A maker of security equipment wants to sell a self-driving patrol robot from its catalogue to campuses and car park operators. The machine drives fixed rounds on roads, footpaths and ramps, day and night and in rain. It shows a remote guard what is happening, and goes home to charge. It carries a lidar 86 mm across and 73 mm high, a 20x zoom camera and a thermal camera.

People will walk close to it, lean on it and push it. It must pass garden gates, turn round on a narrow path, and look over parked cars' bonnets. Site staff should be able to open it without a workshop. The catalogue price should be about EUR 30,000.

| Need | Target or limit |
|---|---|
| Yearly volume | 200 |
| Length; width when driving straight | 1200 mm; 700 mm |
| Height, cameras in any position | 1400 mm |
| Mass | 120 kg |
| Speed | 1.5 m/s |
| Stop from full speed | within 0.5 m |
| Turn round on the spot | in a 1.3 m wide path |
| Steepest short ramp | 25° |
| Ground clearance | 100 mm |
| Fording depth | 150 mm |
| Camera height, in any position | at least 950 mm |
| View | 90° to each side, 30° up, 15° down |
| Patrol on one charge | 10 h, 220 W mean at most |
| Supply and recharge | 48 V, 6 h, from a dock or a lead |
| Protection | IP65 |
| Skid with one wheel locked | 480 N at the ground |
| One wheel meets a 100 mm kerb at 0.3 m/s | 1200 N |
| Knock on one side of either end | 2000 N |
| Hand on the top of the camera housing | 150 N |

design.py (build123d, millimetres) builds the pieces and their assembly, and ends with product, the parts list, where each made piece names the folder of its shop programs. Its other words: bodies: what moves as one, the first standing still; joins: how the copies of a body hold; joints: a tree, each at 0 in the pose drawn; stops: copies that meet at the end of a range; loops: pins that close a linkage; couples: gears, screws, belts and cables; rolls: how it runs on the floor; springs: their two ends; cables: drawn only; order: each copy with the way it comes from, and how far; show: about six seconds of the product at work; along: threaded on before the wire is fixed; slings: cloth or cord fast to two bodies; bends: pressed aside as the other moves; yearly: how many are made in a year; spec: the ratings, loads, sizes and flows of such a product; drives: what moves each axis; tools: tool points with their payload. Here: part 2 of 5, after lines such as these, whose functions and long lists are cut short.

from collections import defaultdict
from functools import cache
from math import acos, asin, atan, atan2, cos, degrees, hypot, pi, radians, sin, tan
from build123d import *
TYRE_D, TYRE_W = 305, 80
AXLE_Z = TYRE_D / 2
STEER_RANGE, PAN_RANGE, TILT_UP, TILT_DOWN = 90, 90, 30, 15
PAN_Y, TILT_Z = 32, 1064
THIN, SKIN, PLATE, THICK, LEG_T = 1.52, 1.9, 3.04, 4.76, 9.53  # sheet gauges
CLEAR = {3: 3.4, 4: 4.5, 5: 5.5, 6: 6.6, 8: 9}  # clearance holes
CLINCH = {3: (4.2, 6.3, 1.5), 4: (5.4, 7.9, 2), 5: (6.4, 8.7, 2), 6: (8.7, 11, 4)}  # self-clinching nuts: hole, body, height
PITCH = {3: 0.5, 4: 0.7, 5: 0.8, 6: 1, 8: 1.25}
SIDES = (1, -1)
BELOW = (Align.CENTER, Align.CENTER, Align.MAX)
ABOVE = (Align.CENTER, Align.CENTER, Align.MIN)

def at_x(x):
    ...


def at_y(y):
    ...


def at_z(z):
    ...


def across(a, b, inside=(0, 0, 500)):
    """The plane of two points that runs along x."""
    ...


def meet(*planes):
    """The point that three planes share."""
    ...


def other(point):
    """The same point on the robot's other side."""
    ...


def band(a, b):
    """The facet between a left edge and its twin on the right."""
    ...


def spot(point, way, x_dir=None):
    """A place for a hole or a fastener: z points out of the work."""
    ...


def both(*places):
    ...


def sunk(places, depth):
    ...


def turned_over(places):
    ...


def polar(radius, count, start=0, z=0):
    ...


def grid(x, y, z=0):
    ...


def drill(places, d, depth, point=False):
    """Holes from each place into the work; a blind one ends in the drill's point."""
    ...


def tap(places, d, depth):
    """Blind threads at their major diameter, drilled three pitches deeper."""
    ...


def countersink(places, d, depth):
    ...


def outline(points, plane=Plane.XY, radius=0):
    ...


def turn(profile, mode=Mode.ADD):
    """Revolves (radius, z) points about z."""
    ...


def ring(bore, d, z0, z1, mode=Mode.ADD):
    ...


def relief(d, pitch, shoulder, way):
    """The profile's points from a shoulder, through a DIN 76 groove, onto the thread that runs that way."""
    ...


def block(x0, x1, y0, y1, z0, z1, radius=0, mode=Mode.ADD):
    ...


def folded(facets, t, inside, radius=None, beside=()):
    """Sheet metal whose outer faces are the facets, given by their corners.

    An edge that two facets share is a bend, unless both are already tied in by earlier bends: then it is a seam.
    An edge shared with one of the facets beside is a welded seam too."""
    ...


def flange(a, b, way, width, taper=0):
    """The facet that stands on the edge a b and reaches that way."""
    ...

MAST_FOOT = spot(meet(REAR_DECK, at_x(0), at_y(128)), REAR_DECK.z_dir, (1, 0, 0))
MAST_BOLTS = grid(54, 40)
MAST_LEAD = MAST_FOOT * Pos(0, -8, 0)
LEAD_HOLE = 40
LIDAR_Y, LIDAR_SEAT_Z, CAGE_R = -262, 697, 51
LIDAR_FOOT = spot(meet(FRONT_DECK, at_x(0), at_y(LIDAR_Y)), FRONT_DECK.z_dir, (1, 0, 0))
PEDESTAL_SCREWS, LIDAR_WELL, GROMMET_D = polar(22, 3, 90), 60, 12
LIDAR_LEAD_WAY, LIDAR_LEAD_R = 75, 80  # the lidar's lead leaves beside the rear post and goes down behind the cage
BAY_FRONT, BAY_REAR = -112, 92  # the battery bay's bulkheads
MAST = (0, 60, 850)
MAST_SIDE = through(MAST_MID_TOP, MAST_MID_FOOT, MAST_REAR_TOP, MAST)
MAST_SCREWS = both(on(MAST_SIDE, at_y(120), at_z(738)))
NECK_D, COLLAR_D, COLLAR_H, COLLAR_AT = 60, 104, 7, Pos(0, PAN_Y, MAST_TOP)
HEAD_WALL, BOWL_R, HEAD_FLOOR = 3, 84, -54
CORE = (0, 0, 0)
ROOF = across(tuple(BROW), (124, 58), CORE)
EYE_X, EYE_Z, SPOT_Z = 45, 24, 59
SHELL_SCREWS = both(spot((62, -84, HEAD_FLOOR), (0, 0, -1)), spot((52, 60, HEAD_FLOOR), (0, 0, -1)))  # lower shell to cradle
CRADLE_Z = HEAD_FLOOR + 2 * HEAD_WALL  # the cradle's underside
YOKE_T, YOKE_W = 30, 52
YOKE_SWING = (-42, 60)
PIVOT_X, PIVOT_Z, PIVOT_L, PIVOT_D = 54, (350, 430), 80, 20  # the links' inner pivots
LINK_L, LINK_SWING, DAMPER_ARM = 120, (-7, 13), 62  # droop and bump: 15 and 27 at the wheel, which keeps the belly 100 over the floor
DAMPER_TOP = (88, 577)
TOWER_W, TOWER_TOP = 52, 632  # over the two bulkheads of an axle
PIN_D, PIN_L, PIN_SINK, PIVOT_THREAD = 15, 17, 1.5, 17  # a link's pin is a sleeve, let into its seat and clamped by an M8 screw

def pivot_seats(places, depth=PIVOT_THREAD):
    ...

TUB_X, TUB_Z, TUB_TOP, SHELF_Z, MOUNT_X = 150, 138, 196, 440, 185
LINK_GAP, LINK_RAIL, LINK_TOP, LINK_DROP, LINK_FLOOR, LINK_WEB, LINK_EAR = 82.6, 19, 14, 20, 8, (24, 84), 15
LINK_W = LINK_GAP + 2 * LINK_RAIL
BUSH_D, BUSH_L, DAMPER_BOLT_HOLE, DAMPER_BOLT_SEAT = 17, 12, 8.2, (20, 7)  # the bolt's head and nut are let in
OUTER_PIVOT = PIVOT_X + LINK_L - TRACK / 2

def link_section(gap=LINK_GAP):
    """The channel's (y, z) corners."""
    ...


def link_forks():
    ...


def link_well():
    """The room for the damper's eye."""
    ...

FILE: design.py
@cache
def make_wishbone():
    """A length of extruded channel that pivots on the origin and reaches along x; upper and lower links are alike."""
    with BuildPart() as link:
        extrude(outline(link_section(), at_x(-LINK_EAR)), LINK_L + 2 * LINK_EAR, dir=(1, 0, 0))
        for pocket in (*link_forks(), link_well()):
            extrude(pocket, LINK_TOP + LINK_DROP, dir=(0, 0, 1), mode=Mode.SUBTRACT)
        drill([spot((x, LINK_W / 2, 0), (0, 1, 0)) for x in (0, LINK_L)], BUSH_D, LINK_W)  # H7
        drill([spot((DAMPER_ARM, LINK_W / 2, 0), (0, 1, 0))], DAMPER_BOLT_HOLE, LINK_W)
        drill([spot((DAMPER_ARM, side * LINK_W / 2, 0), (0, side, 0)) for side in SIDES], *DAMPER_BOLT_SEAT)
    return link.part


@cache
def make_link_bush():
    """Its flange lies between link and pivot, so it can't walk out."""
    bore, seat = PIN_D / 2 + 0.03, BUSH_D / 2 + 0.04
    with BuildPart() as bush:
        turn([(bore, 0), (11.5, 0), (11.5, -1), (seat, -1), (seat, 0.5 - BUSH_L), (seat - 0.3, -BUSH_L), (bore, -BUSH_L)])
    return bush.part


def spacer(bore, d, length):
    with BuildPart() as sleeve:
        ring(bore, d, 0, length)
        chamfer(sleeve.edges().filter_by(GeomType.CIRCLE), 0.3)
    return sleeve.part


PIVOT_SLEEVE = (8.4, PIN_D - 0.03, PIN_L)  # bore, outside, length


@cache
def make_pivot_sleeve():
    """Clamped with 12 kN, its foot stays shut under the link's 2.6 kN and presses its seat with 190 MPa at most."""
    return spacer(*PIVOT_SLEEVE)


def damper_length(swing=0):
    x, z = DAMPER_TOP
    return hypot(PIVOT_X + DAMPER_ARM * cos(radians(swing)) - x, PIVOT_Z[1] + DAMPER_ARM * sin(radians(swing)) - z)


DAMPER_L, EYE_W, EYE_HOLE = damper_length(), 16, 12
# 40 N/mm, or 10.4 at the wheel: 340 N bear a corner's 170 N, and a turn at 0.2 g leans the body by 3 degrees
SPRING_TOP, SPRING_L, SPRING_FREE, SPRING_D, SPRING_WIRE, SPRING_COILS = -26, 106, 114.4, 42, 6, 7
PISTON_Z, PISTON_T, SPRING_SEAT_D, BUMP_RUBBER_L = -50, 8, SPRING_D + 1, 46


def damper_eye(z):
    with Locations(Pos(0, 0, z) * Rot(90, 0, 0)):
        Cylinder(10.5, EYE_W)
        Cylinder(EYE_HOLE / 2 + 0.03, EYE_W, mode=Mode.SUBTRACT)


@cache
def make_damper_body():
    """Hangs from its eye at the origin; the piston meets the ends of its bore at full bump and droop."""
    droop, bump = (DAMPER_L - damper_length(swing) for swing in LINK_SWING)
    top, bottom = PISTON_Z + bump, PISTON_Z - PISTON_T + droop
    with BuildPart() as body:
        turn([(0, -8), (6, -8), (6, -14), (14, -17), (14, bottom - 10), (5.05, bottom - 10), (5.05, bottom), (11, bottom), (11, top), (0, top)])
        damper_eye(0)
    return body.part


@cache
def make_damper_rod():
    seat = SPRING_TOP - SPRING_L
    with BuildPart() as rod:
        turn([(0, PISTON_Z), (10.95, PISTON_Z), (10.95, PISTON_Z - PISTON_T), (5, PISTON_Z - PISTON_T), (5, seat + 4), (14.5, seat + 4), (14.5, seat),
              (SPRING_SEAT_D / 2, seat), (SPRING_SEAT_D / 2, seat - 2), (6, seat - 5), (6, 8 - DAMPER_L), (0, 8 - DAMPER_L)])
        damper_eye(-DAMPER_L)
    return rod.part


@cache
def make_bump_rubber():
    """Sits on the damper's rod, and takes the last 14 of the wheel's bump."""
    with BuildPart() as rubber:
        turn([(4.9, 0), (12, 0), (12, BUMP_RUBBER_L - 14), (9, BUMP_RUBBER_L), (4.9, BUMP_RUBBER_L)])
    return rubber.part


@cache
def make_preload_ring():
    with BuildPart() as nut:
        ring(28, SPRING_SEAT_D, 0, 6)
        drill([notch * Pos(0, 0, 6) for notch in polar(SPRING_SEAT_D / 2 + 0.5, 6)], 5, 6)
    return nut.part


@cache
def make_coil_spring():
    with BuildPart() as spring:
        ring(SPRING_D - 2 * SPRING_WIRE, SPRING_D, 0, SPRING_L)
    return spring.part


def reducer_profile(gap):
    """A pair meets in the damper's eye, and the bolt clamps them between two plates."""
    r, neck, end = EYE_HOLE / 2, EYE_W / 2 + 0.2, gap / 2
    return [(4.1, 0), (r - 0.4, 0), (r, 0.4), (r, neck), (8, neck), (8, end - 0.4), (7.6, end), (4.1, end)]


@cache
def make_upper_reducer():
    with BuildPart() as sleeve:
        turn(reducer_profile(TOWER_W - 2 * PLATE))
    return sleeve.part


@cache
def make_lower_reducer():
    with BuildPart() as sleeve:
        turn(reducer_profile(LINK_GAP))
    return sleeve.part


BEARINGS = {"6004": (20, 27, 42, 12), "6005": (25, 32, 47, 12), "6805": (25, 28.8, 37, 7),
            "6901": (12, 15.8, 24, 6)}  # bore, inner ring, outside, width
TAPER = (25, 47, 15, 11.5)  # ISO 355 taper roller bearing 32005 X: bore, outside, width, the cup's width
PRESS = 0.02  # a pin's hole, or a bearing's N7 seat, lies this far under size
LEG_W, LEG_X, LEG_R, LEG_LOW = 80, -50, 19, 112
LEG_Z = TYRE_D + 6 + LEG_T  # its top face
KINGPIN_SCREWS, KINGPIN_PILOT, AXLE_FLATS = polar(22, 6, 30), 24, 17
STOP_PIN_X, STOP_PIN_D, STOP_PIN_L = 29, 6, 22  # in the kingpin's flange, so near the axis that it rises inside the skirt
STOP_SLOT_W, STOP_SLOT_H, STOP_SLOT_END = 7.2, 7, STEER_RANGE + 4
LEG_COVER_X, LEG_COVER_TOP, LEG_COVER_THREAD = -118, 206, 10
LEG_COVER_SCREWS = [spot((LEG_X - LEG_T / 2, side * LEG_W / 2, z), (0, side, 0)) for side in SIDES for z in (128, 190)]
WHEEL_PLUG_D, WHEEL_PLUG_L = 16, 46  # the socket half passes the axle's nut and the leg's hole
WHEEL_PLUG_AT = Pos(LEG_X - LEG_T - WHEEL_PLUG_D / 2 - 0.5, 0, 248)
WHEEL_PLUG_SCREW = spot((LEG_X - LEG_T, 15, 280), (-1, 0, 0))


@cache
def make_wheel_leg():
    """Reaches from the kingpin over the tyre and down behind the wheel."""
    back = LEG_X - LEG_T
    with BuildPart() as leg:
        with BuildSketch(Plane.XZ) as side:
            Polygon((back, LEG_LOW), (LEG_X, LEG_LOW), (LEG_X, LEG_Z - LEG_T), (0, LEG_Z - LEG_T), (0, LEG_Z), (back, LEG_Z), align=None)
            fillet(side.vertices().sort_by_distance((back, LEG_Z, 0))[0], LEG_R + LEG_T)
            fillet(side.vertices().sort_by_distance((LEG_X, LEG_Z - LEG_T, 0))[0], LEG_R)
        extrude(amount=LEG_W / 2, both=True)
        with Locations((0, 0, LEG_Z)):
            Cylinder(LEG_W / 2, LEG_T, 180, rotation=(0, 0, -90), align=(Align.CENTER, Align.MIN, Align.MAX))
        with BuildSketch(Plane.YZ.offset(back)):
            with Locations((0, AXLE_Z)):
                Circle(10.1)
                Rectangle(AXLE_FLATS + 0.2, 30, mode=Mode.INTERSECT)
            with Locations((0, 236)):
                SlotOverall(56, 30, rotation=90)
        extrude(amount=LEG_T, mode=Mode.SUBTRACT)
        drill([Pos(0, 0, LEG_Z)], KINGPIN_PILOT, LEG_T)
        countersink(turned_over([Pos(0, 0, LEG_Z - LEG_T) * screw for screw in KINGPIN_SCREWS]), 6, LEG_T)
        tap(LEG_COVER_SCREWS, 4, LEG_COVER_THREAD)
        drill([WHEEL_PLUG_SCREW], 4, LEG_T)  # M4
    return leg.part


@cache
def make_wheel_plug():
    """A mated in-line pair, with a tab on its upper half; a wheel comes off with the lower one."""
    r, lug = WHEEL_PLUG_D / 2, WHEEL_PLUG_AT.inverse() * WHEEL_PLUG_SCREW
    with BuildPart() as plug:
        turn([(0, 0), (r - 2, 0), (r, 6), (r, 20), (r - 1, 20), (r - 1, 22), (r, 22), (r, WHEEL_PLUG_L - 6), (r - 2, WHEEL_PLUG_L), (0, WHEEL_PLUG_L)])
        block(lug.position.X - 3, lug.position.X, -4, lug.position.Y + 6, lug.position.Z - 6, lug.position.Z + 6)
        drill(sunk([lug], -3), CLEAR[4], 3)
    return plug.part


@cache
def make_leg_cover():
    """Shields the axle nut and the motor lead's bend."""
    y = LEG_W / 2 + THIN + 0.15
    back = [Vector(LEG_COVER_X, y, LEG_LOW - 2), Vector(LEG_COVER_X, y, LEG_COVER_TOP), Vector(LEG_COVER_X, -y, LEG_COVER_TOP),
            Vector(LEG_COVER_X, -y, LEG_LOW - 2)]
    reach = LEG_X - LEG_COVER_X
    with BuildPart() as cover:
        add(folded([back, *(flange(back[i], back[j], (1, 0, 0), reach) for i, j in ((0, 1), (2, 3), (3, 0)))], THIN, (-80, 0, 150)))
        drill(sunk(LEG_COVER_SCREWS, -THIN - 0.15), CLEAR[4], THIN)
    return cover.part


HOUSING_Z, HOUSING_TOP, COVER_T, LUG_TOP, LUG_Y = 338, 412, 11, 442, 27.5
KING_BEARINGS, GEAR_Z = (345.5, 382.5), 397.5  # back to back: a locked wheel loads each with 4.2 kN of the 32 that it bears at rest
SEAL, TOP_SEAL = (32, 47, 7), (15, 21, 3)  # DIN 3760 shaft seal; sealing ring G 15 x 21 x 3
NOSE_R, CARRIER_BACK, CARRIER_KNEE = 30, -82, -8
MODULE, GEAR_TEETH, PINION_TEETH, GEAR_W, GEAR_HUB_H, BACKLASH = 1.5, 32, 24, 12, 1.5, 0.08
GEAR_L = GEAR_W + 2 * GEAR_HUB_H
PINION_X = -MODULE * (GEAR_TEETH + PINION_TEETH) / 2
GEAR_ROOM, PINION_ROOM = (MODULE * (teeth + 2) + 3 for teeth in (GEAR_TEETH, PINION_TEETH))
COVER_SCREWS = [Pos(x, side * y, 0) for x, y in ((-19, 27), (-73, 17)) for side in SIDES]
COVER_DOWELS = [Pos(-74, 0, 0), Pos(-33, 31, 0)]
MOTOR_SCREWS = [Pos(PINION_X, 0, 0) * screw for screw in polar(20, 4, 45)]
LOCK_NUTS = {"KM4": (20, 1, 26, 32, 6), "KM5": (25, 1.5, 32, 38, 7)}  # DIN 981: thread, pitch, face, outside, height
LEAD_BORE, SEAT_D = 11, 22
LEAD_SLOT_W, LEAD_SLOT_H, FLANGE_TOP, KINGPIN_R = 10, 13.5, 336, 34
NUT_THREAD, KINGPIN_SHOULDER, THREAD_TOP, KINGPIN_TOP = LOCK_NUTS["KM4"][:2], GEAR_Z + GEAR_L - 0.5, 419, 425
KINGPIN_PROFILE = [(11, LEG_Z - 2), (KINGPIN_PILOT / 2 - 0.42, LEG_Z - 2), (KINGPIN_PILOT / 2 - 0.02, LEG_Z - 1.6), (KINGPIN_PILOT / 2 - 0.02, LEG_Z),
                   (KINGPIN_R - 0.5, LEG_Z), (KINGPIN_R, LEG_Z + 0.5), (KINGPIN_R, FLANGE_TOP - 0.5), (KINGPIN_R - 0.5, FLANGE_TOP),
                   (16, FLANGE_TOP), (16, KING_BEARINGS[0] - 1),
                   (15.4, KING_BEARINGS[0]), (12.5, KING_BEARINGS[0]), (12.5, GEAR_Z - 1), (12, GEAR_Z - 0.5), (SEAT_D / 2 - 0.01, GEAR_Z - 0.5),
                   (SEAT_D / 2 - 0.01, KINGPIN_SHOULDER - 0.4), (SEAT_D / 2 - 0.41, KINGPIN_SHOULDER), *relief(*NUT_THREAD, KINGPIN_SHOULDER, 1),
                   (10, THREAD_TOP - 0.5), (9.5, THREAD_TOP), (TOP_SEAL[0] / 2, THREAD_TOP), (TOP_SEAL[0] / 2, KINGPIN_TOP - 1),
                   (TOP_SEAL[0] / 2 - 0.5, KINGPIN_TOP), (LEAD_BORE / 2, KINGPIN_TOP), (LEAD_BORE / 2, LEG_Z + 23), (11, LEG_Z + LEAD_SLOT_H)]
# DIN 6885: width, height, length, depth in the shaft. At peak torque their flanks bear 109, 60 and 99 MPa.
KEYS = {"gear": (6, 6, 14, 3.5), "axle": (8, 7, 28, 4), "pinion": (5, 5, 18, 3)}
KEY_Z, KEY_ROOF = GEAR_Z + 7.1, 0.3


def key_shape(plane, kind):
    with BuildSketch(plane) as slot:
        SlotOverall(KEYS[kind][2], KEYS[kind][0], rotation=90)
    return slot.sketch


def keyway(kind, d, z):
    """A key's seat in a shaft along z, on its +x side."""
    extrude(key_shape(Plane.YZ.offset(d / 2 - KEYS[kind][3]).shift_origin((d / 2 - KEYS[kind][3], 0, z)), kind), d, mode=Mode.SUBTRACT)


def hub_keyway(kind, d, z0, z1):
    width, height, _, depth = KEYS[kind]
    block(0, d / 2 + height - depth + KEY_ROOF, -width / 2, width / 2, z0, z1, mode=Mode.SUBTRACT)


@cache
def make_key(kind):
    with BuildPart() as key:
        extrude(key_shape(Plane.YZ, kind), KEYS[kind][1])
    return key.part


@cache
def make_kingpin():
    """Hollow for the motor lead, which comes in by a slot under the flange and leaves above the sealed gear room."""
    with BuildPart() as pin:
        turn(KINGPIN_PROFILE)
        block(-40, 0, -LEAD_SLOT_W / 2, LEAD_SLOT_W / 2, LEG_Z - 2, LEG_Z + LEAD_SLOT_H, mode=Mode.SUBTRACT)
        drill(sunk(KINGPIN_SCREWS, -FLANGE_TOP), 6, FLANGE_TOP - LEG_Z)  # M6
        drill([Pos(STOP_PIN_X, 0, FLANGE_TOP)], STOP_PIN_D - PRESS, FLANGE_TOP - LEG_Z)
        keyway("gear", SEAT_D, KEY_Z)
    return pin.part


def carrier_outline(z):
    """A nose about the kingpin that widens to the links."""
    half = PIVOT_L / 2
    start = atan2(half, CARRIER_KNEE) - acos(NOSE_R / hypot(half, CARRIER_KNEE))
    x, y = NOSE_R * cos(start), NOSE_R * sin(start)
    with BuildSketch(at_z(z)) as plan:
        with BuildLine():
            Polyline((x, y), (CARRIER_KNEE, half), (CARRIER_BACK, half), (CARRIER_BACK, -half), (CARRIER_KNEE, -half), (x, -y))
            ThreePointArc((x, -y), (NOSE_R, 0), (x, y))
        make_face()
        fillet(plan.vertices().group_by(Axis.X)[0], 10)
    return plan.sketch


def pivot_holes(z):
    return [spot((OUTER_PIVOT, side * PIVOT_L / 2, z), (0, side, 0)) for side in SIDES]


def lead_in(places, d, size=0.5):
    with Locations(*places):
        Cone(d / 2, d / 2 + size, size, align=BELOW, mode=Mode.SUBTRACT)


def stop_slot():
    """The kingpin's stop pin meets its ends squarely."""
    with BuildSketch(at_z(HOUSING_Z)) as slot:
        SlotArc(CenterArc((0, 0), STOP_PIN_X, -STOP_SLOT_END, 2 * STOP_SLOT_END, mode=Mode.PRIVATE), STOP_SLOT_W)
    return slot.sketch


HOUSING_CORE = (-50, 34, 46)  # a hole that lightens it: x, diameter, depth
END_WASHER_D, COVER_THREAD, DOWEL_DEPTH = 20, 16, 11
PINION_WELL = (END_WASHER_D + 4, 6)  # the pinion's end washer and screw turn in it


@cache
def make_steering_housing():
    _, outside, width, _ = TAPER
    floor, underside = Pos(0, 0, GEAR_Z), Pos(0, 0, HOUSING_Z) * Rot(180, 0, 0)
    with BuildPart() as housing:
        extrude(carrier_outline(HOUSING_Z), HOUSING_TOP - HOUSING_Z)
        drill([Pos(0, 0, HOUSING_TOP)], GEAR_ROOM, HOUSING_TOP - GEAR_Z)
        drill([Pos(PINION_X, 0, HOUSING_TOP)], PINION_ROOM, HOUSING_TOP - GEAR_Z)
        drill([Pos(PINION_X, 0, GEAR_Z)], *PINION_WELL)
        drill([floor], outside - 6, GEAR_Z - HOUSING_Z)
        drill([floor], outside - PRESS, width)
        drill([underside], outside - PRESS, KING_BEARINGS[0] + width - HOUSING_Z)  # with the seal
        lead_in([floor, underside], outside - PRESS)
        drill([underside * Pos(HOUSING_CORE[0], 0, 0)], *HOUSING_CORE[1:])
        extrude(stop_slot(), STOP_SLOT_H, dir=(0, 0, 1), mode=Mode.SUBTRACT)
        tap([Pos(0, 0, HOUSING_TOP) * screw for screw in COVER_SCREWS], 6, COVER_THREAD)
        drill([Pos(0, 0, HOUSING_TOP) * dowel for dowel in COVER_DOWELS], 5 - PRESS, DOWEL_DEPTH)
        drill([Pos(0, 0, HOUSING_TOP) * dowel for dowel in COVER_DOWELS], 4.8, DOWEL_DEPTH + 0.6, point=True)
        pivot_seats(pivot_holes(PIVOT_Z[0]))
    return housing.part


NUT_ROOM, MOTOR_PILOT, LUG_X, COVER_DOWEL_HOLE = (36, 7.5), 30, (-72, -40), 5.03


@cache
def make_gear_cover():
    """Carries the steering motor, and the upper link on two lugs."""
    top, underside = HOUSING_TOP + COVER_T, Pos(0, 0, HOUSING_TOP) * Rot(180, 0, 0)
    with BuildPart() as cover:
        extrude(carrier_outline(HOUSING_TOP), COVER_T)
        for side in SIDES:
            block(*LUG_X, side * LUG_Y, side * PIVOT_L / 2, top, LUG_TOP)
        drill([underside], *NUT_ROOM)
        drill([Pos(0, 0, top)], TOP_SEAL[1], COVER_T)  # H7
        lead_in([Pos(0, 0, top)], TOP_SEAL[1], 0.3)
        drill([Pos(PINION_X, 0, top)], MOTOR_PILOT, COVER_T)  # H7
        lead_in([Pos(PINION_X, 0, top)], MOTOR_PILOT)
        countersink([underside * screw for screw in MOTOR_SCREWS], 4, COVER_T)
        drill([Pos(0, 0, top) * screw for screw in COVER_SCREWS], CLEAR[6], COVER_T)
        drill([Pos(0, 0, top) * dowel for dowel in COVER_DOWELS], COVER_DOWEL_HOLE, COVER_T)
        drill(pivot_holes(PIVOT_Z[1]), 8, PIVOT_L / 2 - LUG_Y)  # M8
        drill(pivot_holes(PIVOT_Z[1]), PIN_D, PIN_SINK)
    return cover.part


def gear_outline(teeth, z):
    """Involute teeth of 20 degrees, one of them on +x."""
    pitch = MODULE * teeth / 2
    base, root, tip = pitch * cos(radians(20)), pitch - 1.25 * MODULE, pitch + MODULE
    involute = lambda r: tan(acos(min(base / r, 1))) - acos(min(base / r, 1))
    half = lambda r: (pi * MODULE / 2 - BACKLASH) / (2 * pitch) + involute(pitch) - involute(r)
    at = lambda r, a: (r * cos(a), r * sin(a))
    start = max(base, root + 0.3)
    with BuildSketch(at_z(z)) as wheel:
        with BuildLine():
            for k in range(teeth):
                a, b = 2 * pi * k / teeth, 2 * pi * (k + 1) / teeth
                for side in SIDES:
                    ThreePointArc(*[at(r, a + side * half(r)) for r in (start, pitch, tip)])
                    Line(at(root, a + side * half(start)), at(start, a + side * half(start)))
                ThreePointArc(at(tip, a - half(tip)), at(tip, a), at(tip, a + half(tip)))
                ThreePointArc(at(root, a + half(start)), at(root, (a + b) / 2), at(root, b - half(start)))
        make_face()
    return wheel.sketch


GEAR_HUB_D, PINION_BORE, PINION_HUB_D, PINION_L = 31, 14, 26, 20.5


@cache
def make_steering_gear():
    with BuildPart() as gear:
        extrude(gear_outline(GEAR_TEETH, GEAR_HUB_H), GEAR_W)
        Cylinder(GEAR_HUB_D / 2, GEAR_L, align=ABOVE)
        drill([Pos(0, 0, GEAR_L)], SEAT_D, GEAR_L)
        hub_keyway("gear", SEAT_D, 0, GEAR_L)
    return gear.part


@cache
def make_steering_pinion():
    with BuildPart() as pinion:
        extrude(gear_outline(PINION_TEETH, 0), GEAR_W)
        Cylinder(PINION_HUB_D / 2, PINION_L, align=ABOVE)
        drill([Pos(0, 0, PINION_L)], PINION_BORE, PINION_L)
        hub_keyway("pinion", PINION_BORE, 0, PINION_L)
    return pinion.part


STEER_MOTOR_H, STEER_MOTOR_D = 122, 52
PINION_DROP = HOUSING_TOP + COVER_T - GEAR_Z - GEAR_HUB_H  # from the motor's face to the pinion's underside
PINION_KEY_Z = PINION_L / 2 + 0.3 - PINION_DROP


@cache
def make_steering_motor():
    """Planetary gear head, motor, and a cap with encoder and driver; its face lies on z = 0."""
    r = STEER_MOTOR_D / 2
    with BuildPart() as motor:
        turn([(8.55, -3), (MOTOR_PILOT / 2 - 0.42, -3), (MOTOR_PILOT / 2 - 0.02, -2.6), (MOTOR_PILOT / 2 - 0.02, 0), (r, 0), (r, 46), (r - 2, 46),
              (r - 2, 49), (r, 49), (r, 96), (r - 1, 97), (r, 98),
              (r, STEER_MOTOR_H - 2), (r - 2, STEER_MOTOR_H), (7, STEER_MOTOR_H), (7, STEER_MOTOR_H + 8), (0, STEER_MOTOR_H + 8), (0, 20),
              (8.55, 20)])
        drill(turned_over(polar(20, 4, 45)), 4, 11)
    return motor.part


@cache
def make_steering_motor_shaft():
    shoulder = PINION_L - PINION_DROP
    with BuildPart() as shaft:
        turn([(0, 19.9), (8.5, 19.9), (8.5, shoulder), (PINION_BORE / 2 - 0.01, shoulder), (PINION_BORE / 2 - 0.01, 0.5 - PINION_DROP),
              (0, 0.5 - PINION_DROP)])
        keyway("pinion", PINION_BORE, PINION_KEY_Z)
        drill([spot((0, 0, 0.5 - PINION_DROP), (0, 0, -1))], 4, 12)
    return shaft.part


# The cones lie 22.0 to 22.64 apart (ISO 492). That is gauged at assembly, and DIN 988 shims make the short spacer up to it in steps of 0.05:
# the nut then clamps gear, cones and spacer solid, and the rollers keep 0 to 0.05 of preload.
KINGPIN_SHIM = (25.1, 35, 0.5)
KINGPIN_SPACER = (25.4, 31, KING_BEARINGS[1] - KING_BEARINGS[0] - TAPER[2] - KINGPIN_SHIM[2])


@cache
def make_kingpin_spacer():
    return spacer(*KINGPIN_SPACER)


# ---------------------------------------------------------------- a wheel with its hub motor: z outward along the axle
RIM_D, RIM_BORE, RIM_HALF, FLANGE_R, FLANGE_T, HUB_IN = 204, 182, 24, 109, 4, 22
RIM_SCREWS, RING_BORE, LUG_D = polar(96.5, 8, 22.5), 205, 10
TREAD_PITCHES, RIM_THREAD, BRAKE_HUB_THREAD, OUTER_FLOOR, INNER_TOP = 28, 15, 12, 37, 44
BRAKE_SCREWS, BRAKE_HUB_SCREWS, WEB_FACE = polar(43, 6, 30), polar(30, 6), (-14, -9)
BEARING_END, HUB_PRESS, END_FLOAT = HUB_IN + BEARINGS["6005"][3], 0.03, 0.5
# Both outer rings turn under the load, so both are pressed (P7) and bonded; the bearings have C3 clearance for that.
# The inner bearing locates; the outer one slides on the axle.
PRESSED_R, OUTER_R = ((BEARINGS[size][2] - HUB_PRESS) / 2 for size in ("6005", "6004"))
AXLE_END, AXLE_BORE_END, AXLE_KEY_Z, STATOR_END, JOURNAL_R = -72, -12, -4.5, 12, BEARINGS["6004"][0] / 2 - 0.01
AXLE_BORE, AXLE_EXIT, AXLE_EXIT_Z, WHEEL_LEAD_D = 11, (11.5, 9), -16, 8  # the cores leave by a slot
AXLE_SHOULDER, AXLE_TIP = HUB_IN - END_FLOAT, BEARING_END + 1
AXLE_PROFILE = [(AXLE_BORE / 2, AXLE_END), (9, AXLE_END), (10, AXLE_END + 1), (10, LEG_X), (15.5, LEG_X), (16, LEG_X + 0.5), (16, -BEARING_END - 1),
                (15.4, -BEARING_END), (12.5, -BEARING_END), (12.5, AXLE_SHOULDER - 1), (11.5, AXLE_SHOULDER), (JOURNAL_R, AXLE_SHOULDER),
                (JOURNAL_R, AXLE_TIP - 1), (JOURNAL_R - 1, AXLE_TIP), (0, AXLE_TIP), (0, AXLE_BORE_END + 0.3 * AXLE_BORE), (AXLE_BORE / 2, AXLE_BORE_END)]
SPIGOT = [(RIM_BORE / 2 - 0.52, HUB_IN), (RIM_BORE / 2 - 0.02, HUB_IN + 0.5), (RIM_BORE / 2 - 0.02, RIM_HALF), (FLANGE_R - 1, RIM_HALF),
          (FLANGE_R, RIM_HALF + 1), (FLANGE_R, RIM_HALF + FLANGE_T), (90, RIM_HALF + FLANGE_T)]
BOSS_TOP, BOSS_GROOVE, FLUTE, FLUTE_Z, FLUTES = 49, (15, 23, 4), (35, 76, 3.2), 39.5, 6  # radii and depth; radii and width
OUTER_COVER_PROFILE = [(OUTER_R + 0.5, HUB_IN), *SPIGOT, (86, 35), (78, 39), (31, 42), (30, BOSS_TOP - 2), (28, BOSS_TOP), (0, BOSS_TOP),
                       (0, OUTER_FLOOR), (18, OUTER_FLOOR), (18, BEARING_END), (OUTER_R, BEARING_END), (OUTER_R, HUB_IN + 0.5)]
INNER_COVER_PROFILE = [(PRESSED_R + 0.5, HUB_IN), *SPIGOT, (84, 32), (34, 34), (30, INNER_TOP - 1), (29, INNER_TOP), (PRESSED_R + 0.5, INNER_TOP),
                       (PRESSED_R, INNER_TOP - 0.5), (PRESSED_R, INNER_TOP - SEAL[2]), (20.5, INNER_TOP - SEAL[2]), (20.5, BEARING_END),
                       (PRESSED_R, BEARING_END), (PRESSED_R, HUB_IN + 0.5)]
RIM_PROFILE = [(r, side * z) for side in SIDES
               for r, z in [(RIM_BORE / 2, RIM_HALF - 0.5), (RIM_BORE / 2 + 0.5, RIM_HALF), (RIM_D / 2 - 1, RIM_HALF),
                            (RIM_D / 2, RIM_HALF - 1)][::side]]
COVER_HOLLOW = {"outer": (41, 80, 12), "inner": (42, 82, 6)}  # milled out of each cover: from radius, to radius, depth


@cache
def make_tyre():
    """Solid rubber, 12 x 3, with a block tread and a ring of cushion holes."""
    r, w = TYRE_D / 2, TYRE_W / 2
    bore, bead = RIM_D / 2 - 2, RIM_HALF + 1  # stretched on the rim and squeezed between the covers
    with BuildPart() as tyre:
        with BuildSketch(Plane.XZ):
            with BuildLine():
                ThreePointArc((r - 6, -28), (r, 0), (r - 6, 28))
                for side in SIDES:
                    ThreePointArc((r - 6, side * 28), (r - 11.5, side * (w - 4)), (r - 20, side * w))
                    Polyline((r - 20, side * w), (116, side * (w - 3)), (FLANGE_R + 1, side * 31), (FLANGE_R + 1, side * bead), (bore, side * bead))
                Line((bore, -bead), (bore, bead))
            make_face()
        revolve(axis=Axis.Z)
        step = pi * TYRE_D / TREAD_PITCHES / 2 - 1.2
        zigzag = [(-step, -4.3), (0, 1.7), (step, -4.3), (step, -1.7), (0, 4.3), (-step, -1.7)]
        slash = [(-6, -9), (-3, -9), (2, -1), (2, 11), (-1, 11), (-1, 0)]
        for side, start in zip(SIDES, (0, 180 / TREAD_PITCHES)):
            for shape, radius, z, lean, shift in ((zigzag, r - 4, 10, 8, 0), (slash, r - 8.5, 25.5, 30, 1)):
                groove = extrude(outline([(side * b, a + shift) for a, b in shape]), 10, dir=(0, 0, 1), mode=Mode.PRIVATE)
                add([place * Pos(0, 0, side * z) * Rot(0, 90 - side * lean, 0) * Rot(0, 0, 180) * groove
                     for place in polar(radius, TREAD_PITCHES, start)], mode=Mode.SUBTRACT)
            drill([place * Rot(90 - 90 * side, 0, 0) for place in polar(124, TREAD_PITCHES, start, side * w)], 12, 22)
    return tyre.part


@cache
def make_wheel_rim():
    with BuildPart() as rim:
        turn(RIM_PROFILE)
        for face in (Pos(0, 0, RIM_HALF), Pos(0, 0, -RIM_HALF) * Rot(180, 0, 0)):
            tap([face * screw for screw in RIM_SCREWS], 5, RIM_THREAD)
    return rim.part


def hub_cover(profile, hollow):
    r0, r1, depth = hollow
    with BuildPart() as cover:
        turn(profile)
        ring(2 * r0, 2 * r1, HUB_IN, HUB_IN + depth, Mode.SUBTRACT)
        drill([Pos(0, 0, RIM_HALF + FLANGE_T) * screw for screw in RIM_SCREWS], CLEAR[5], FLANGE_T)
    return cover.part


@cache
def make_outer_hub_cover():
    with BuildPart() as cover:
        add(hub_cover(OUTER_COVER_PROFILE, COVER_HOLLOW["outer"]))
        tap(turned_over([Pos(0, 0, HUB_IN) * screw for screw in BRAKE_HUB_SCREWS]), 5, BRAKE_HUB_THREAD)
        ring(2 * BOSS_GROOVE[0], 2 * BOSS_GROOVE[1], BOSS_TOP - BOSS_GROOVE[2], BOSS_TOP, Mode.SUBTRACT)
        with BuildSketch(at_z(FLUTE_Z)):
            with PolarLocations((FLUTE[0] + FLUTE[1]) / 2, FLUTES, 180 / FLUTES):
                SlotCenterToCenter(FLUTE[1] - FLUTE[0], FLUTE[2])
        extrude(amount=BOSS_TOP - FLUTE_Z, mode=Mode.SUBTRACT)
    return cover.part


@cache
def make_inner_hub_cover():
    return hub_cover(INNER_COVER_PROFILE, COVER_HOLLOW["inner"])


@cache
def make_wheel_ring():
    """The bright ring, with a lug under each rim screw."""
    with BuildPart() as trim:
        with BuildSketch():
            Circle(FLANGE_R)
            Circle(RING_BORE / 2, mode=Mode.SUBTRACT)
            with Locations(*[screw * Pos(2.5, 0, 0) for screw in RIM_SCREWS]):
                SlotCenterToCenter(5, LUG_D + 1)
            with Locations(*RIM_SCREWS):
                Circle(CLEAR[5] / 2, mode=Mode.SUBTRACT)
        extrude(amount=PLATE)
    return trim.part


def axle_exit():
    with BuildSketch(Plane.YZ.shift_origin((0, 0, AXLE_EXIT_Z))) as slot:
        SlotOverall(*AXLE_EXIT, rotation=90)
    return slot.sketch


@cache
def make_wheel_axle():
    with BuildPart() as axle:
        turn(AXLE_PROFILE)
        for side in SIDES:
            block(-11, 11, side * AXLE_FLATS / 2, side * 11, AXLE_END, LEG_X, mode=Mode.SUBTRACT)
        keyway("axle", 25, AXLE_KEY_Z)
        extrude(axle_exit(), -13, mode=Mode.SUBTRACT)
    return axle.part


STATOR_R, STACK, MAGNET_T, WINDING = 84.3, 28, 3, (126, 158)
BRAKE_LEAD, ENCODER_AT = Rot(0, 0, 195) * Pos(38, 0, WEB_FACE[1]), Rot(0, 0, 120)


@cache
def make_hub_stator():
    """36 wound teeth on a steel spider."""
    low, high = WEB_FACE
    with BuildPart() as stator:
        turn([(12.52, -HUB_IN), (15.8, -HUB_IN), (15.8, low), (58, low), (58, -STACK / 2 - 0.01), (STATOR_R, -STACK / 2 - 0.01),
              (STATOR_R, STACK / 2), (58, STACK / 2), (58, high),
              (19, high), (19, STATOR_END), (12.52, STATOR_END)])
        with Locations(*polar(STATOR_R, 36, 5)):
            Box(8, 2.5, STACK + 1, mode=Mode.SUBTRACT)
        for z in (-STACK / 2 - 5, STACK / 2 - 1):
            ring(*WINDING, z, z + 6)
        hub_keyway("axle", 25, -HUB_IN, STATOR_END)
        block(-17, 0, -AXLE_EXIT[1] / 2, AXLE_EXIT[1] / 2, -HUB_IN, low, mode=Mode.SUBTRACT)  # open, so it slides on over the cores
        drill([BRAKE_LEAD], 8, high - low)
        drill([Pos(0, 0, high) * screw for screw in BRAKE_SCREWS], CLEAR[4], high - low)
    return stator.part


@cache
def make_hub_rotor():
    """40 magnets in a steel ring."""
    inner = STATOR_R + 0.7
    with BuildPart() as rotor:
        ring(2 * inner, RIM_BORE - 0.06, -STACK / 2 - 1, STACK / 2 + 1)
        with Locations(*polar(inner, 40)):
            Box(2 * MAGNET_T, 1.5, STACK + 2, mode=Mode.SUBTRACT)
    return rotor.part


# A spring-applied twin-disc brake of 36 N m, drawn released. Without current, the springs in its magnet press armature, discs, middle plate
# and end plate together.
BRAKE_D, BRAKE_DISC_D, BRAKE_BORE, BRAKE_HEX, BRAKE_HUB_T, BRAKE_GAP = 113, 104, 86, 68, 10, 0.1
MAGNET_TOP, BRAKE_DISC_Z, BRAKE_DISC_T, BRAKE_TOP = 9, (13, 18.2), 3, 25  # the end plate lies in the outer cover's hollow


@cache
def make_brake_magnet():
    """Magnet, sprung armature, middle plate and end plate, as they come bolted together."""
    outside, bore = BRAKE_D / 2, BRAKE_BORE / 2
    with BuildPart() as magnet:
        turn([(26, WEB_FACE[1]), (outside, WEB_FACE[1]), (outside, BRAKE_TOP), (bore, BRAKE_TOP), (bore, MAGNET_TOP), (26, MAGNET_TOP)])
        for z in BRAKE_DISC_Z:
            ring(BRAKE_BORE - 2, BRAKE_DISC_D + 2, z - BRAKE_GAP, z + BRAKE_DISC_T + BRAKE_GAP, Mode.SUBTRACT)
        drill(turned_over([Pos(0, 0, WEB_FACE[1]) * screw for screw in BRAKE_SCREWS]), 4, 10)
    return magnet.part


@cache
def make_brake_disc():
    with BuildPart() as disc:
        with BuildSketch():
            Circle(BRAKE_DISC_D / 2)
            RegularPolygon(BRAKE_HEX / 2 + 0.04, 6, major_radius=False, mode=Mode.SUBTRACT)
        extrude(amount=BRAKE_DISC_T)
    return disc.part


@cache
def make_brake_hub():
    with BuildPart() as hub:
        with BuildSketch(at_z(HUB_IN - BRAKE_HUB_T)):
            RegularPolygon(BRAKE_HEX / 2, 6, major_radius=False)
            Circle(22, mode=Mode.SUBTRACT)
        extrude(amount=BRAKE_HUB_T)
        chamfer(hub.edges().filter_by(GeomType.LINE).group_by(Axis.Z)[0], 0.8)
        countersink(turned_over([Pos(0, 0, HUB_IN - BRAKE_HUB_T) * screw for screw in BRAKE_HUB_SCREWS]), 5, BRAKE_HUB_T)
    return hub.part


@cache
def make_encoder_ring():
    with BuildPart() as track:
        ring(56, 70, -HUB_IN, 2 - HUB_IN)
    return track.part

@cache
def make_encoder_head():
    with BuildPart() as reader:
        block(26, 37, -8, 8, WEB_FACE[0] - 5, WEB_FACE[0], 1)
    return reader.part


# ---------------------------------------------------------------- lidar and its cage, about the middle of the pedestal's top
LIDAR_AT = Pos(0, LIDAR_Y, LIDAR_SEAT_Z)
CAGE_D, CAGE_H, CAGE_TOP_T, POST_D, POST_STUD, LIDAR_D, LIDAR_H = 114, 95, 6.35, 11, 8, 86, 73
CAGE_POSTS = polar(CAGE_R, 3, 90)
LIDAR_SCREWS = polar(36, 3, 30)
PEDESTAL_FOOT = LIDAR_AT.inverse() * LIDAR_FOOT * Pos(0, 0, PLATE)
POST_THREAD = 9
PEDESTAL_NECK = 5  # metal under the heads of the lidar's screws
POST_PROFILE = [(0, -POST_STUD), (2, -POST_STUD), (2.5, 0.5 - POST_STUD), *relief(5, PITCH[5], 0, -1)[::-1], (POST_D / 2, 0), (POST_D / 2, CAGE_H),
                (0, CAGE_H)]


@cache
def make_lidar_pedestal():
    """Levels the lidar on the sloping deck."""
    with BuildPart() as pedestal:
        Cylinder(CAGE_D / 2, 40, align=BELOW)
        split(bisect_by=Plane(PEDESTAL_FOOT), keep=Keep.TOP)
        drill(turned_over([PEDESTAL_FOOT * screw for screw in PEDESTAL_SCREWS]), 5, 40)  # M5
        drill(LIDAR_SCREWS, CLEAR[4], 40)
        drill(sunk(LIDAR_SCREWS, PEDESTAL_NECK), 8, 40)
        drill(CAGE_POSTS, 5, 40)  # M5
    return pedestal.part


@cache
def make_cage_post():
    with BuildPart() as post:
        turn(POST_PROFILE)
        tap([Pos(0, 0, CAGE_H)], 4, POST_THREAD)
    return post.part


@cache
def make_cage_top():
    with BuildPart() as top:
        Cylinder(CAGE_D / 2, CAGE_TOP_T, align=ABOVE)
        countersink([post * Pos(0, 0, CAGE_TOP_T) for post in CAGE_POSTS], 4, CAGE_TOP_T)
    return top.part


LIDAR_BAND, LIDAR_PLUG = (21, 55), Rot(0, 0, LIDAR_LEAD_WAY) * spot((LIDAR_D / 2 + 6, 0, 15), (1, 0, 0))


@cache
def make_lidar_base():
    with BuildPart() as base:
        turn([(0, 0), (LIDAR_D / 2, 0), (LIDAR_D / 2, LIDAR_BAND[0]), (24, LIDAR_BAND[0]), (24, LIDAR_BAND[1]), (LIDAR_D / 2, LIDAR_BAND[1]),
              (LIDAR_D / 2, LIDAR_H - 3), (LIDAR_D / 2 - 3, LIDAR_H), (0, LIDAR_H)])
        with Locations(LIDAR_PLUG):
            Cylinder(5, 10, align=BELOW)
        drill(turned_over(LIDAR_SCREWS), 4, 10)
    return base.part


@cache
def make_lidar_window():
    with BuildPart() as window:
        ring(LIDAR_D - 6, LIDAR_D - 1, *LIDAR_BAND)
    return window.part


# ---------------------------------------------------------------- mast post and pan stage
POST_X, POST_ARCH, PAN_PLATE_Z, PAN_PLATE_T, NECK_TOP = 42, 28, 931, 6.35, 978
FOOT_AT = MAST_FOOT * Pos(0, 0, PLATE)
PAN_AT = Pos(0, PAN_Y, PAN_PLATE_Z + PAN_PLATE_T)  # the pan plate's top, on the axis
BELT_PITCH, PULLEY_TEETH, BELT_SPAN, BELT_W = 3, (72, 16), 55, 9  # HTD 255-3M
PULLEY_L, PULLEY_NOSE, PULLEY_SCREWS, STEPPER_SCREWS = 20.5, 7, polar(17, 4, 45), grid(15.5, 15.5)  # NEMA 17
PAN_HOUSING_SCREWS, PAN_HOUSING_L, PAN_HOUSING_D = polar(27.5, 4, 45), 48, 44
PAN_PIN_R, PAN_PIN_D = 27.5, 6
PAN_STOPS = [Rot(0, 0, 90 + side * (PAN_RANGE + 15)) * Pos(PAN_PIN_R, 0, 0) for side in SIDES]
YOKE_SCREWS = [Pos(0, side * 19, 0) for side in SIDES]
STEPPER_HOLE, STEPPER_CLEAR = 24, 4.2  # wide, to tension the belt
NECK_H = NECK_TOP - PAN_AT.position.Z
PAN_PILOT_R = PAN_HOUSING_D / 2 - 0.15  # loose, as the plate is welded after it is bored
PAN_SEAT_R = (BEARINGS["6805"][2] - PRESS) / 2
PAN_HOUSING_PROFILE = [(PAN_SEAT_R + 0.5, 0), (PAN_PILOT_R - 0.5, 0), (PAN_PILOT_R, -0.5), (PAN_PILOT_R, -PAN_PLATE_T), (32, -PAN_PLATE_T),
                       (32, -PAN_PLATE_T - 5), (22, -PAN_PLATE_T - 5), (22, 0.5 - PAN_HOUSING_L), (21.5, -PAN_HOUSING_L),
                       (PAN_SEAT_R + 0.5, -PAN_HOUSING_L), (PAN_SEAT_R, 0.5 - PAN_HOUSING_L), (PAN_SEAT_R, 7 - PAN_HOUSING_L),
                       (16.5, 7 - PAN_HOUSING_L), (16.5, -7), (PAN_SEAT_R, -7), (PAN_SEAT_R, -0.5)]
PAN_BORE, PAN_SHOULDER, PAN_WASHER, PAN_SHAFT_END = 14, 0.5 - PAN_HOUSING_L, (20, 28, 2), -PAN_HOUSING_L - 10  # DIN 988 S
PAN_SHAFT_PROFILE = [(PAN_BORE / 2, NECK_H), (NECK_D / 2 - 1, NECK_H), (NECK_D / 2, NECK_H - 1), (NECK_D / 2, PULLEY_L), (12.5, PULLEY_L),
                     (12.5, PAN_SHOULDER + 0.5), (12, PAN_SHOULDER), *relief(*NUT_THREAD, PAN_SHOULDER, -1), (10, PAN_SHAFT_END + 0.7),
                     (9.3, PAN_SHAFT_END), (PAN_BORE / 2, PAN_SHAFT_END)]
PULLEY_CBORE = (8, 8)


@cache
def make_mast_foot():
    """Bolted through the deck; its two tabs take the cover's screws."""
    under, tab = Plane(FOOT_AT), MAST_SIDE.offset(-THIN)
    a, b = (meet(under, tab, at_y(y)) for y in (98, 146))
    front, rear = (meet(under, at_x(68), at_y(y)) for y in (74, 182))
    half = [front, a, b, rear]
    ear = flange(a, b, tab.z_dir.cross(b - a) * tab.z_dir.cross(b - a).Z, 36)
    with BuildPart() as foot:
        add(folded([half + [other(p) for p in half[::-1]], ear, [other(p) for p in ear]], THICK, MAST, radius=6))
        drill([FOOT_AT * bolt * Pos(0, 0, THICK) for bolt in MAST_BOLTS], CLEAR[6], THICK)
        drill(sunk([MAST_LEAD], -PLATE - THICK), LEAD_HOLE, THICK)
        drill(sunk(MAST_SCREWS, THIN), CLINCH[4][0], THICK)
    return foot.part


@cache
def make_mast_post():
    """A channel that leans forward and stands on its two sides; leads pass under its back."""
    sole, roof = Plane(FOOT_AT * Pos(0, 0, THICK)), at_z(PAN_PLATE_Z)
    back, front = across((152, 716), (100, PAN_PLATE_Z)), across((80, 730), (20, PAN_PLATE_Z))
    side = [meet(at_x(POST_X), *planes) for planes in ((back, sole.offset(POST_ARCH)), (back, roof), (front, roof), (front, sole), (at_y(142), sole))]
    with BuildPart() as post:
        add(folded([band(*side[:2]), side, [other(p) for p in side]], PLATE, (0, 85, 820), radius=4))
    return post.part


@cache
def make_pan_plate():
    with BuildPart() as plate:
        extrude(outline([(-30, -82), (30, -82), (POST_X + 5, -20), (POST_X + 5, 72), (-POST_X - 5, 72), (-POST_X - 5, -20)], radius=5), PAN_PLATE_T,
                dir=(0, 0, -1))
        drill([Pos()], PAN_HOUSING_D, PAN_PLATE_T)
        drill(PAN_HOUSING_SCREWS, 4, PAN_PLATE_T)  # M4
        drill(PAN_STOPS, PAN_PIN_D - PRESS, PAN_PLATE_T)
        drill([Pos(0, -BELT_SPAN, 0)], STEPPER_HOLE, PAN_PLATE_T)
        drill([Pos(0, -BELT_SPAN, 0) * screw for screw in STEPPER_SCREWS], STEPPER_CLEAR, PAN_PLATE_T)
    return plate.part


@cache
def make_pan_housing():
    with BuildPart() as housing:
        turn(PAN_HOUSING_PROFILE)
        drill(sunk(PAN_HOUSING_SCREWS, PAN_PLATE_T), CLEAR[4], 5)
    return housing.part


@cache
def make_pan_shaft():
    top = Pos(0, 0, NECK_H)
    with BuildPart() as shaft:
        turn(PAN_SHAFT_PROFILE)
        drill([top * screw for screw in PULLEY_SCREWS], CLEAR[4], NECK_H - PULLEY_L)
        drill([top * screw for screw in PULLEY_SCREWS], *PULLEY_CBORE)
        drill([top * screw for screw in YOKE_SCREWS], 5, NECK_H - PULLEY_L)  # M5
    return shaft.part


PAN_SPACER = (25.2, 28.6, PAN_HOUSING_L - 2 * BEARINGS["6805"][3])


@cache
def make_pan_spacer():
    return spacer(*PAN_SPACER)


def pulley_r(teeth):
    return teeth * BELT_PITCH / (2 * pi) - 0.38


def toothed(teeth, bore, hub_d, z0, z1):
    r = pulley_r(teeth)
    turn([(bore / 2, z0), (hub_d / 2, z0), (hub_d / 2, PULLEY_NOSE), (r + 2, PULLEY_NOSE), (r + 2, PULLEY_NOSE + 1), (r, PULLEY_NOSE + 1),
          (r, PULLEY_NOSE + BELT_W + 2), (r + 2, PULLEY_NOSE + BELT_W + 2), (r + 2, z1), (bore / 2, z1)])
    drill(polar(r - 0.3, teeth, z=PULLEY_NOSE + BELT_W + 2), 1.8, BELT_W + 1)


@cache
def make_large_pulley():
    with BuildPart() as pulley:
        toothed(PULLEY_TEETH[0], 25.04, 28.6, 0, PULLEY_L)
        drill(sunk(PULLEY_SCREWS, -PULLEY_L), 4, PULLEY_L - PULLEY_NOSE)
        drill([Pos(0, PAN_PIN_R, PULLEY_L)], PAN_PIN_D - PRESS, PULLEY_L - PULLEY_NOSE)
    return pulley.part


SET_SCREW_AT = spot((6, 0, 4), (1, 0, 0))


@cache
def make_small_pulley():
    with BuildPart() as pulley:
        toothed(PULLEY_TEETH[1], 5.02, 13, 1, PULLEY_NOSE + BELT_W + 3)
        drill([SET_SCREW_AT * Pos(0, 0, 1)], 3, 6)
    return pulley.part


@cache
def make_timing_belt():
    """Its back, round the large pulley at the origin and the small one on -y."""
    with BuildPart() as belt:
        with BuildSketch(at_z(PULLEY_NOSE + 1.5)):
            for more, mode in ((1.25, Mode.ADD), (0.02, Mode.SUBTRACT)):
                big, small = (pulley_r(teeth) + more for teeth in PULLEY_TEETH)
                lean = asin((big - small) / BELT_SPAN)
                a, b = (big * cos(lean), -big * sin(lean)), (small * cos(lean), -small * sin(lean) - BELT_SPAN)
                with BuildLine():
                    ThreePointArc(a, (0, big), (-a[0], a[1]))
                    ThreePointArc(b, (0, -small - BELT_SPAN), (-b[0], b[1]))
                    Line(a, b)
                    Line((-a[0], a[1]), (-b[0], b[1]))
                make_face(mode=mode)
        extrude(amount=BELT_W)
    return belt.part


STEPPER_L = 60  # with encoder and driver


@cache
def make_stepper():
    with BuildPart() as motor:
        block(-21, 21, -21, 21, -STEPPER_L, 0)
        chamfer(motor.edges().filter_by(Axis.Z), 4)
        Cylinder(11, 2, align=ABOVE)
        drill([Pos(0, 0, 2)], 5.1, 22)
        drill(STEPPER_SCREWS, 3, 6)
        block(-6, 6, -4, 4, -STEPPER_L - 4, -STEPPER_L)
    return motor.part


@cache
def make_stepper_shaft():
    with BuildPart() as shaft:
        turn([(0, -19.9), (2.5, -19.9), (2.5, 24), (0, 24)])
        block(2, 3, -3, 3, 6, 24, mode=Mode.SUBTRACT)
    return shaft.part


@cache
def make_neck_seal():
    """V-ring V-60A: stretched on the neck and fitted 7 high, with its lip on the collar."""
    r = NECK_D / 2
    with BuildPart() as seal:
        turn([(r - 0.3, 2.5), (r - 0.3, 7), (r + 4, 7), (r + 5, 4), (r + 3, 3.2), (r + 7.6, 0.6), (r + 6.6, -0.6), (r + 1, 2.5)])
    return seal.part


# ---------------------------------------------------------------- tilt stage and cameras, about the tilt axis
YOKE_FOOT, YOKE_TOP, YOKE_ARM = NECK_TOP - TILT_Z, 22, 78
YOKE_WINDOW = (22, -36, -16)  # width, floor and roof of the leads' way out, above the boot; they are potted in the bore below
CHEEK_X, CHEEK_Y, CHEEK_R, CAMERA_WALL_Y = YOKE_T / 2 + 1 + PULLEY_L, 44, 22, -104
TILT_DRIVE = Pos(YOKE_T / 2, 0, 0) * Plane((0, 0, 0), x_dir=(0, 0, 1), z_dir=(1, 0, 0)).location  # as the pan drive, with the motor behind
TILT_SHAFT_PROFILE = [(0, -CHEEK_X), (5.6, -CHEEK_X), (6, 0.4 - CHEEK_X), (6, YOKE_T / 2), (7.8, YOKE_T / 2), (7.8, YOKE_T / 2 + 1),
                      (12, YOKE_T / 2 + 1), (12.5, YOKE_T / 2 + 1.5), (12.5, CHEEK_X - 0.5), (12, CHEEK_X), (0, CHEEK_X)]
TILT_SHAFT_THREAD, YOKE_PASSAGE, YOKE_BOLT_HOLE = 12, 20, 5.8


def yoke_outlines():
    """The post, the motor's arm and the leads' window, on the pulley's face."""
    face, half, (width, floor, roof) = Plane.YZ.offset(YOKE_T / 2), YOKE_W / 2, YOKE_WINDOW
    with BuildSketch(face) as arm:
        Polygon((0, -YOKE_TOP - 8), (half + 8, -YOKE_TOP - 8), (half + 8, -YOKE_TOP), (YOKE_ARM, -YOKE_TOP), (YOKE_ARM, YOKE_TOP), (0, YOKE_TOP),
                align=None)
        fillet(arm.vertices().group_by(Axis.X)[-1], 4)
        with Locations((half + 8, -YOKE_TOP - 8)):
            Circle(8, mode=Mode.SUBTRACT)
    with BuildSketch(face) as window:
        with Locations((0, (floor + roof) / 2)):
            RectangleRounded(width, roof - floor, 8)
    return outline([(-half, YOKE_FOOT), (half, YOKE_FOOT), (half, YOKE_TOP), (-half, YOKE_TOP)], face), arm.sketch, window.sketch


@cache
def make_tilt_yoke():
    """A post on the pan shaft with both tilt bearings in one bore, and a thin arm for the motor."""
    faces, motor, (post, arm, window) = both(spot((YOKE_T / 2, 0, 0), (1, 0, 0))), TILT_DRIVE * Pos(0, -BELT_SPAN, 0), yoke_outlines()
    with BuildPart() as yoke:
        extrude(post, YOKE_T, dir=(-1, 0, 0))
        extrude(arm, PAN_PLATE_T, dir=(-1, 0, 0))
        extrude(window, YOKE_T, dir=(-1, 0, 0), mode=Mode.SUBTRACT)
        drill(faces[:1], YOKE_PASSAGE, YOKE_T)
        drill(faces, BEARINGS["6901"][2] - PRESS, BEARINGS["6901"][3])
        lead_in(faces, BEARINGS["6901"][2] - PRESS)
        drill([motor], STEPPER_HOLE, PAN_PLATE_T)
        drill([motor * screw for screw in STEPPER_SCREWS], STEPPER_CLEAR, PAN_PLATE_T)
        drill([spot((0, 0, YOKE_FOOT), (0, 0, -1))], PAN_BORE, YOKE_WINDOW[1] - YOKE_FOOT + 8)
        drill(sunk(YOKE_SCREWS, -YOKE_TOP), YOKE_BOLT_HOLE, YOKE_TOP - YOKE_FOOT)
    return yoke.part


@cache
def make_tilt_shaft():
    with BuildPart() as shaft:
        turn(TILT_SHAFT_PROFILE)
        tap([Pos(0, 0, CHEEK_X), Pos(0, 0, -CHEEK_X) * Rot(180, 0, 0)], 6, TILT_SHAFT_THREAD)
    return shaft.part


TILT_SPACER, TILT_BEARING_SPACER = (12.2, 15.6, CHEEK_X - YOKE_T / 2), (12.2, 15.6, YOKE_T - 2 * BEARINGS["6901"][3])


@cache
def make_tilt_spacer():
    return spacer(*TILT_SPACER)


@cache
def make_tilt_bearing_spacer():
    return spacer(*TILT_BEARING_SPACER)


WALL_FRONT = [spot((x, CAMERA_WALL_Y, z), (0, -1, 0), (1, 0, 0)) for x, z in ((-EYE_X, EYE_Z), (EYE_X, EYE_Z), (0, SPOT_Z))]  # zoom, thermal, lamp
CAMERA_SCREWS, LAMP_SCREWS, LENS_D = grid(18, 18), [Pos(x, 0, 0) for x in (-12, 12)], 32
HEAD_BOARD, HEAD_BOARD_AT = (96, 44), Pos(0, -74, CRADLE_Z + 8)
HEAD_BOARD_SCREWS = grid(43, 17)
HEAD_SOCKETS = {"supply": (-28, 15), "tilt": (-6, 15), "zoom": (-29, -15), "thermal": (30, -15), "lamp": (0, -15),
                "left speaker": (41, 0), "right speaker": (-41, 0), "left microphone": (28, 15), "right microphone": (14, 15)}

BALANCE, BALANCE_AT, BALANCE_THREAD = (140, 20, 30), Pos(0, 93, CRADLE_Z + PLATE), 12  # 0.6 N m against the cameras' weight
BALANCE_SCREWS = [Pos(side * 45, 0, 0) for side in SIDES]


@cache
def make_balance_weight():
    """With it the head stays where it is when its motor is off."""
    with BuildPart() as weight:
        Box(*BALANCE, align=ABOVE)
        tap(turned_over(BALANCE_SCREWS), 4, BALANCE_THREAD)
    return weight.part


@cache
def make_camera_cradle():
    """A floor with a window for the yoke, two cheeks on the tilt shaft that rib the floor beside it, and a wall for the cameras."""
    z, x = CRADLE_Z, CHEEK_X + PLATE
    half = [Vector(a, b, z) for a, b in ((76, CAMERA_WALL_Y), (76, -CHEEK_Y - 6), (x - 10, -CHEEK_Y - 6), (x - 10, -CHEEK_Y - 3), (x, -CHEEK_Y),
                                         (x, CHEEK_Y), (x - 10, CHEEK_Y + 3), (x - 10, CHEEK_Y + 6), (62, CHEEK_Y + 6), (62, 101))]
    cheek = [half[4], half[5], *(Vector(x, b, c)
                                 for b, c in ((CHEEK_Y, -38), (CHEEK_R, -32), (CHEEK_R, 12), (12, CHEEK_R), (-12, CHEEK_R), (-CHEEK_R, 12),
                                              (-CHEEK_R, -10), (-CHEEK_Y, -32)))]
    wall = [half[0], *(Vector(a, CAMERA_WALL_Y, c) for a, c in ((76, 46), (70, 52), (20, 72), (-20, 72), (-70, 52), (-76, 46))), other(half[0])]
    with BuildPart() as cradle:
        add(folded([half + [other(p) for p in half[::-1]], cheek, [other(p) for p in cheek], wall], PLATE, CORE, radius=4))
        block(-YOKE_T / 2 - 3.5, YOKE_T / 2 + 3.5, *YOKE_SWING, z, z + PLATE, 2, Mode.SUBTRACT)
        drill(both(spot((x, 0, 0), (1, 0, 0))), CLEAR[6], PLATE)
        drill([TILT_DRIVE * screw * Pos(0, 0, x - YOKE_T / 2) for screw in PULLEY_SCREWS], CLEAR[4], PLATE)
        drill(WALL_FRONT[:2], LENS_D + 2, PLATE)
        drill(WALL_FRONT[2:], 14, PLATE)
        drill([eye * screw for eye in WALL_FRONT[:2] for screw in CAMERA_SCREWS] + [WALL_FRONT[2] * screw for screw in LAMP_SCREWS], CLEAR[3], PLATE)
        drill(sunk(SHELL_SCREWS, 2 * HEAD_WALL), CLINCH[4][0], PLATE)
        drill([BALANCE_AT * screw for screw in BALANCE_SCREWS], CLEAR[4], PLATE)
        drill(sunk([HEAD_BOARD_AT * screw for screw in HEAD_BOARD_SCREWS], 8 - PLATE), CLINCH[3][0], PLATE)
    return cradle.part


def camera(width, height, length, barrel):
    """A block behind z = 0 whose lens stands out in front."""
    with BuildPart() as unit:
        block(-width / 2, width / 2, -height / 2, height / 2, -length, 0, 3)
        turn([(0, 0), (barrel / 2, 0), (barrel / 2, PLATE + 4), (barrel / 2 - 3, PLATE + 4), (barrel / 2 - 5, PLATE + 1), (0, PLATE + 3)])
        drill(CAMERA_SCREWS, 3, 7)
    return unit.part


ZOOM_L, THERMAL_L, MICROPHONE = 70, 48, (10, 2.5)


@cache
def make_zoom_camera():
    return camera(50, 54, ZOOM_L, LENS_D)


@cache
def make_thermal_camera():
    return camera(44, 44, THERMAL_L, LENS_D - 2)


@cache
def make_fill_lamp():
    with BuildPart() as lamp:
        block(-16, 16, -9, 9, -14, 0, 2)
        Cylinder(6, PLATE + 6, align=ABOVE)
        drill(LAMP_SCREWS, 3, 7)
    return lamp.part


@cache
def make_disc(d, t):
    with BuildPart() as disc:
        Cylinder(d / 2, t, align=BELOW)
    return disc.part


@cache
def make_speaker():
    with BuildPart() as speaker:
        turn([(0, -4), (8, -5), (19, -1), (19, 0), (22.5, 0), (22.5, -3), (13, -10), (13, -17), (0, -17)])
    return speaker.part


ANTENNA_AT = spot(meet(ROOF.offset(-HEAD_WALL), at_x(0), at_y(-10)), -ROOF.z_dir, (1, 0, 0))


@cache
def make_antenna():
    with BuildPart() as patch:
        block(-42, 42, -16, 16, 0, 1.5, 3)
    return patch.part


def board(size, screws):
    with BuildPart() as pcb:
        block(-size[0] / 2, size[0] / 2, -size[1] / 2, size[1] / 2, 0, 1.6, 2)
        drill(sunk(screws, -1.6), 3.2, 1.6)
    return pcb.part


@cache
def make_head_board():
    return board(HEAD_BOARD, HEAD_BOARD_SCREWS)


# ---------------------------------------------------------------- electronics box, about the middle of its floor
MOUNT_H, BOX_X, BOX_Y, BOX_H, LID_DROP, GASKET_T = 15, 200, 165, 112, 24, 6
BOX_AT = Pos(0, (BAY_FRONT + BAY_REAR) / 2, SHELF_Z + MOUNT_H + SKIN)
SOCKET_Z, SOCKET_TAIL, LEAD_PLUG_L = 66, 10, 36
WALL_ROWS = {  # each outside lead ends in a keyed plug on the box's front or rear wall, at this x
    -1: {"front left steering": 170, "front left wheel": 140, "light bar": 81, "front drop sensors": 54, "lidar": 0, "front scanner": -27,
         "front edge": -60, "inertial unit": -108, "front right wheel": -140, "front right steering": -170},
    1: {"rear left steering": 170, "rear left wheel": 140, "rear drop sensors": 108, "minus": 81, "plus": 54, "mast": 27, "camera": 0, "antenna": -27,
        "stop buttons": -54, "rear guards": -81, "rear panel": -108, "rear right wheel": -140, "rear right steering": -170},
}
SIDE_ROWS = {1: {"fans": 0, "left flank": -70}, -1: {"tail lamps": 35, "markers": -35, "right flank": -70}}  # or on a side wall, at this y
WALL_SOCKETS = {name: spot((x, end * BOX_Y, SOCKET_Z), (0, end, 0), (1, 0, 0)) for end, row in WALL_ROWS.items() for name, x in row.items()}
WALL_SOCKETS |= {name: spot((side * BOX_X, y, SOCKET_Z), (side, 0, 0), (0, 1, 0)) for side, row in SIDE_ROWS.items() for name, y in row.items()}
BOX_VENT = spot((-BOX_X, 0, SOCKET_Z), (-1, 0, 0))
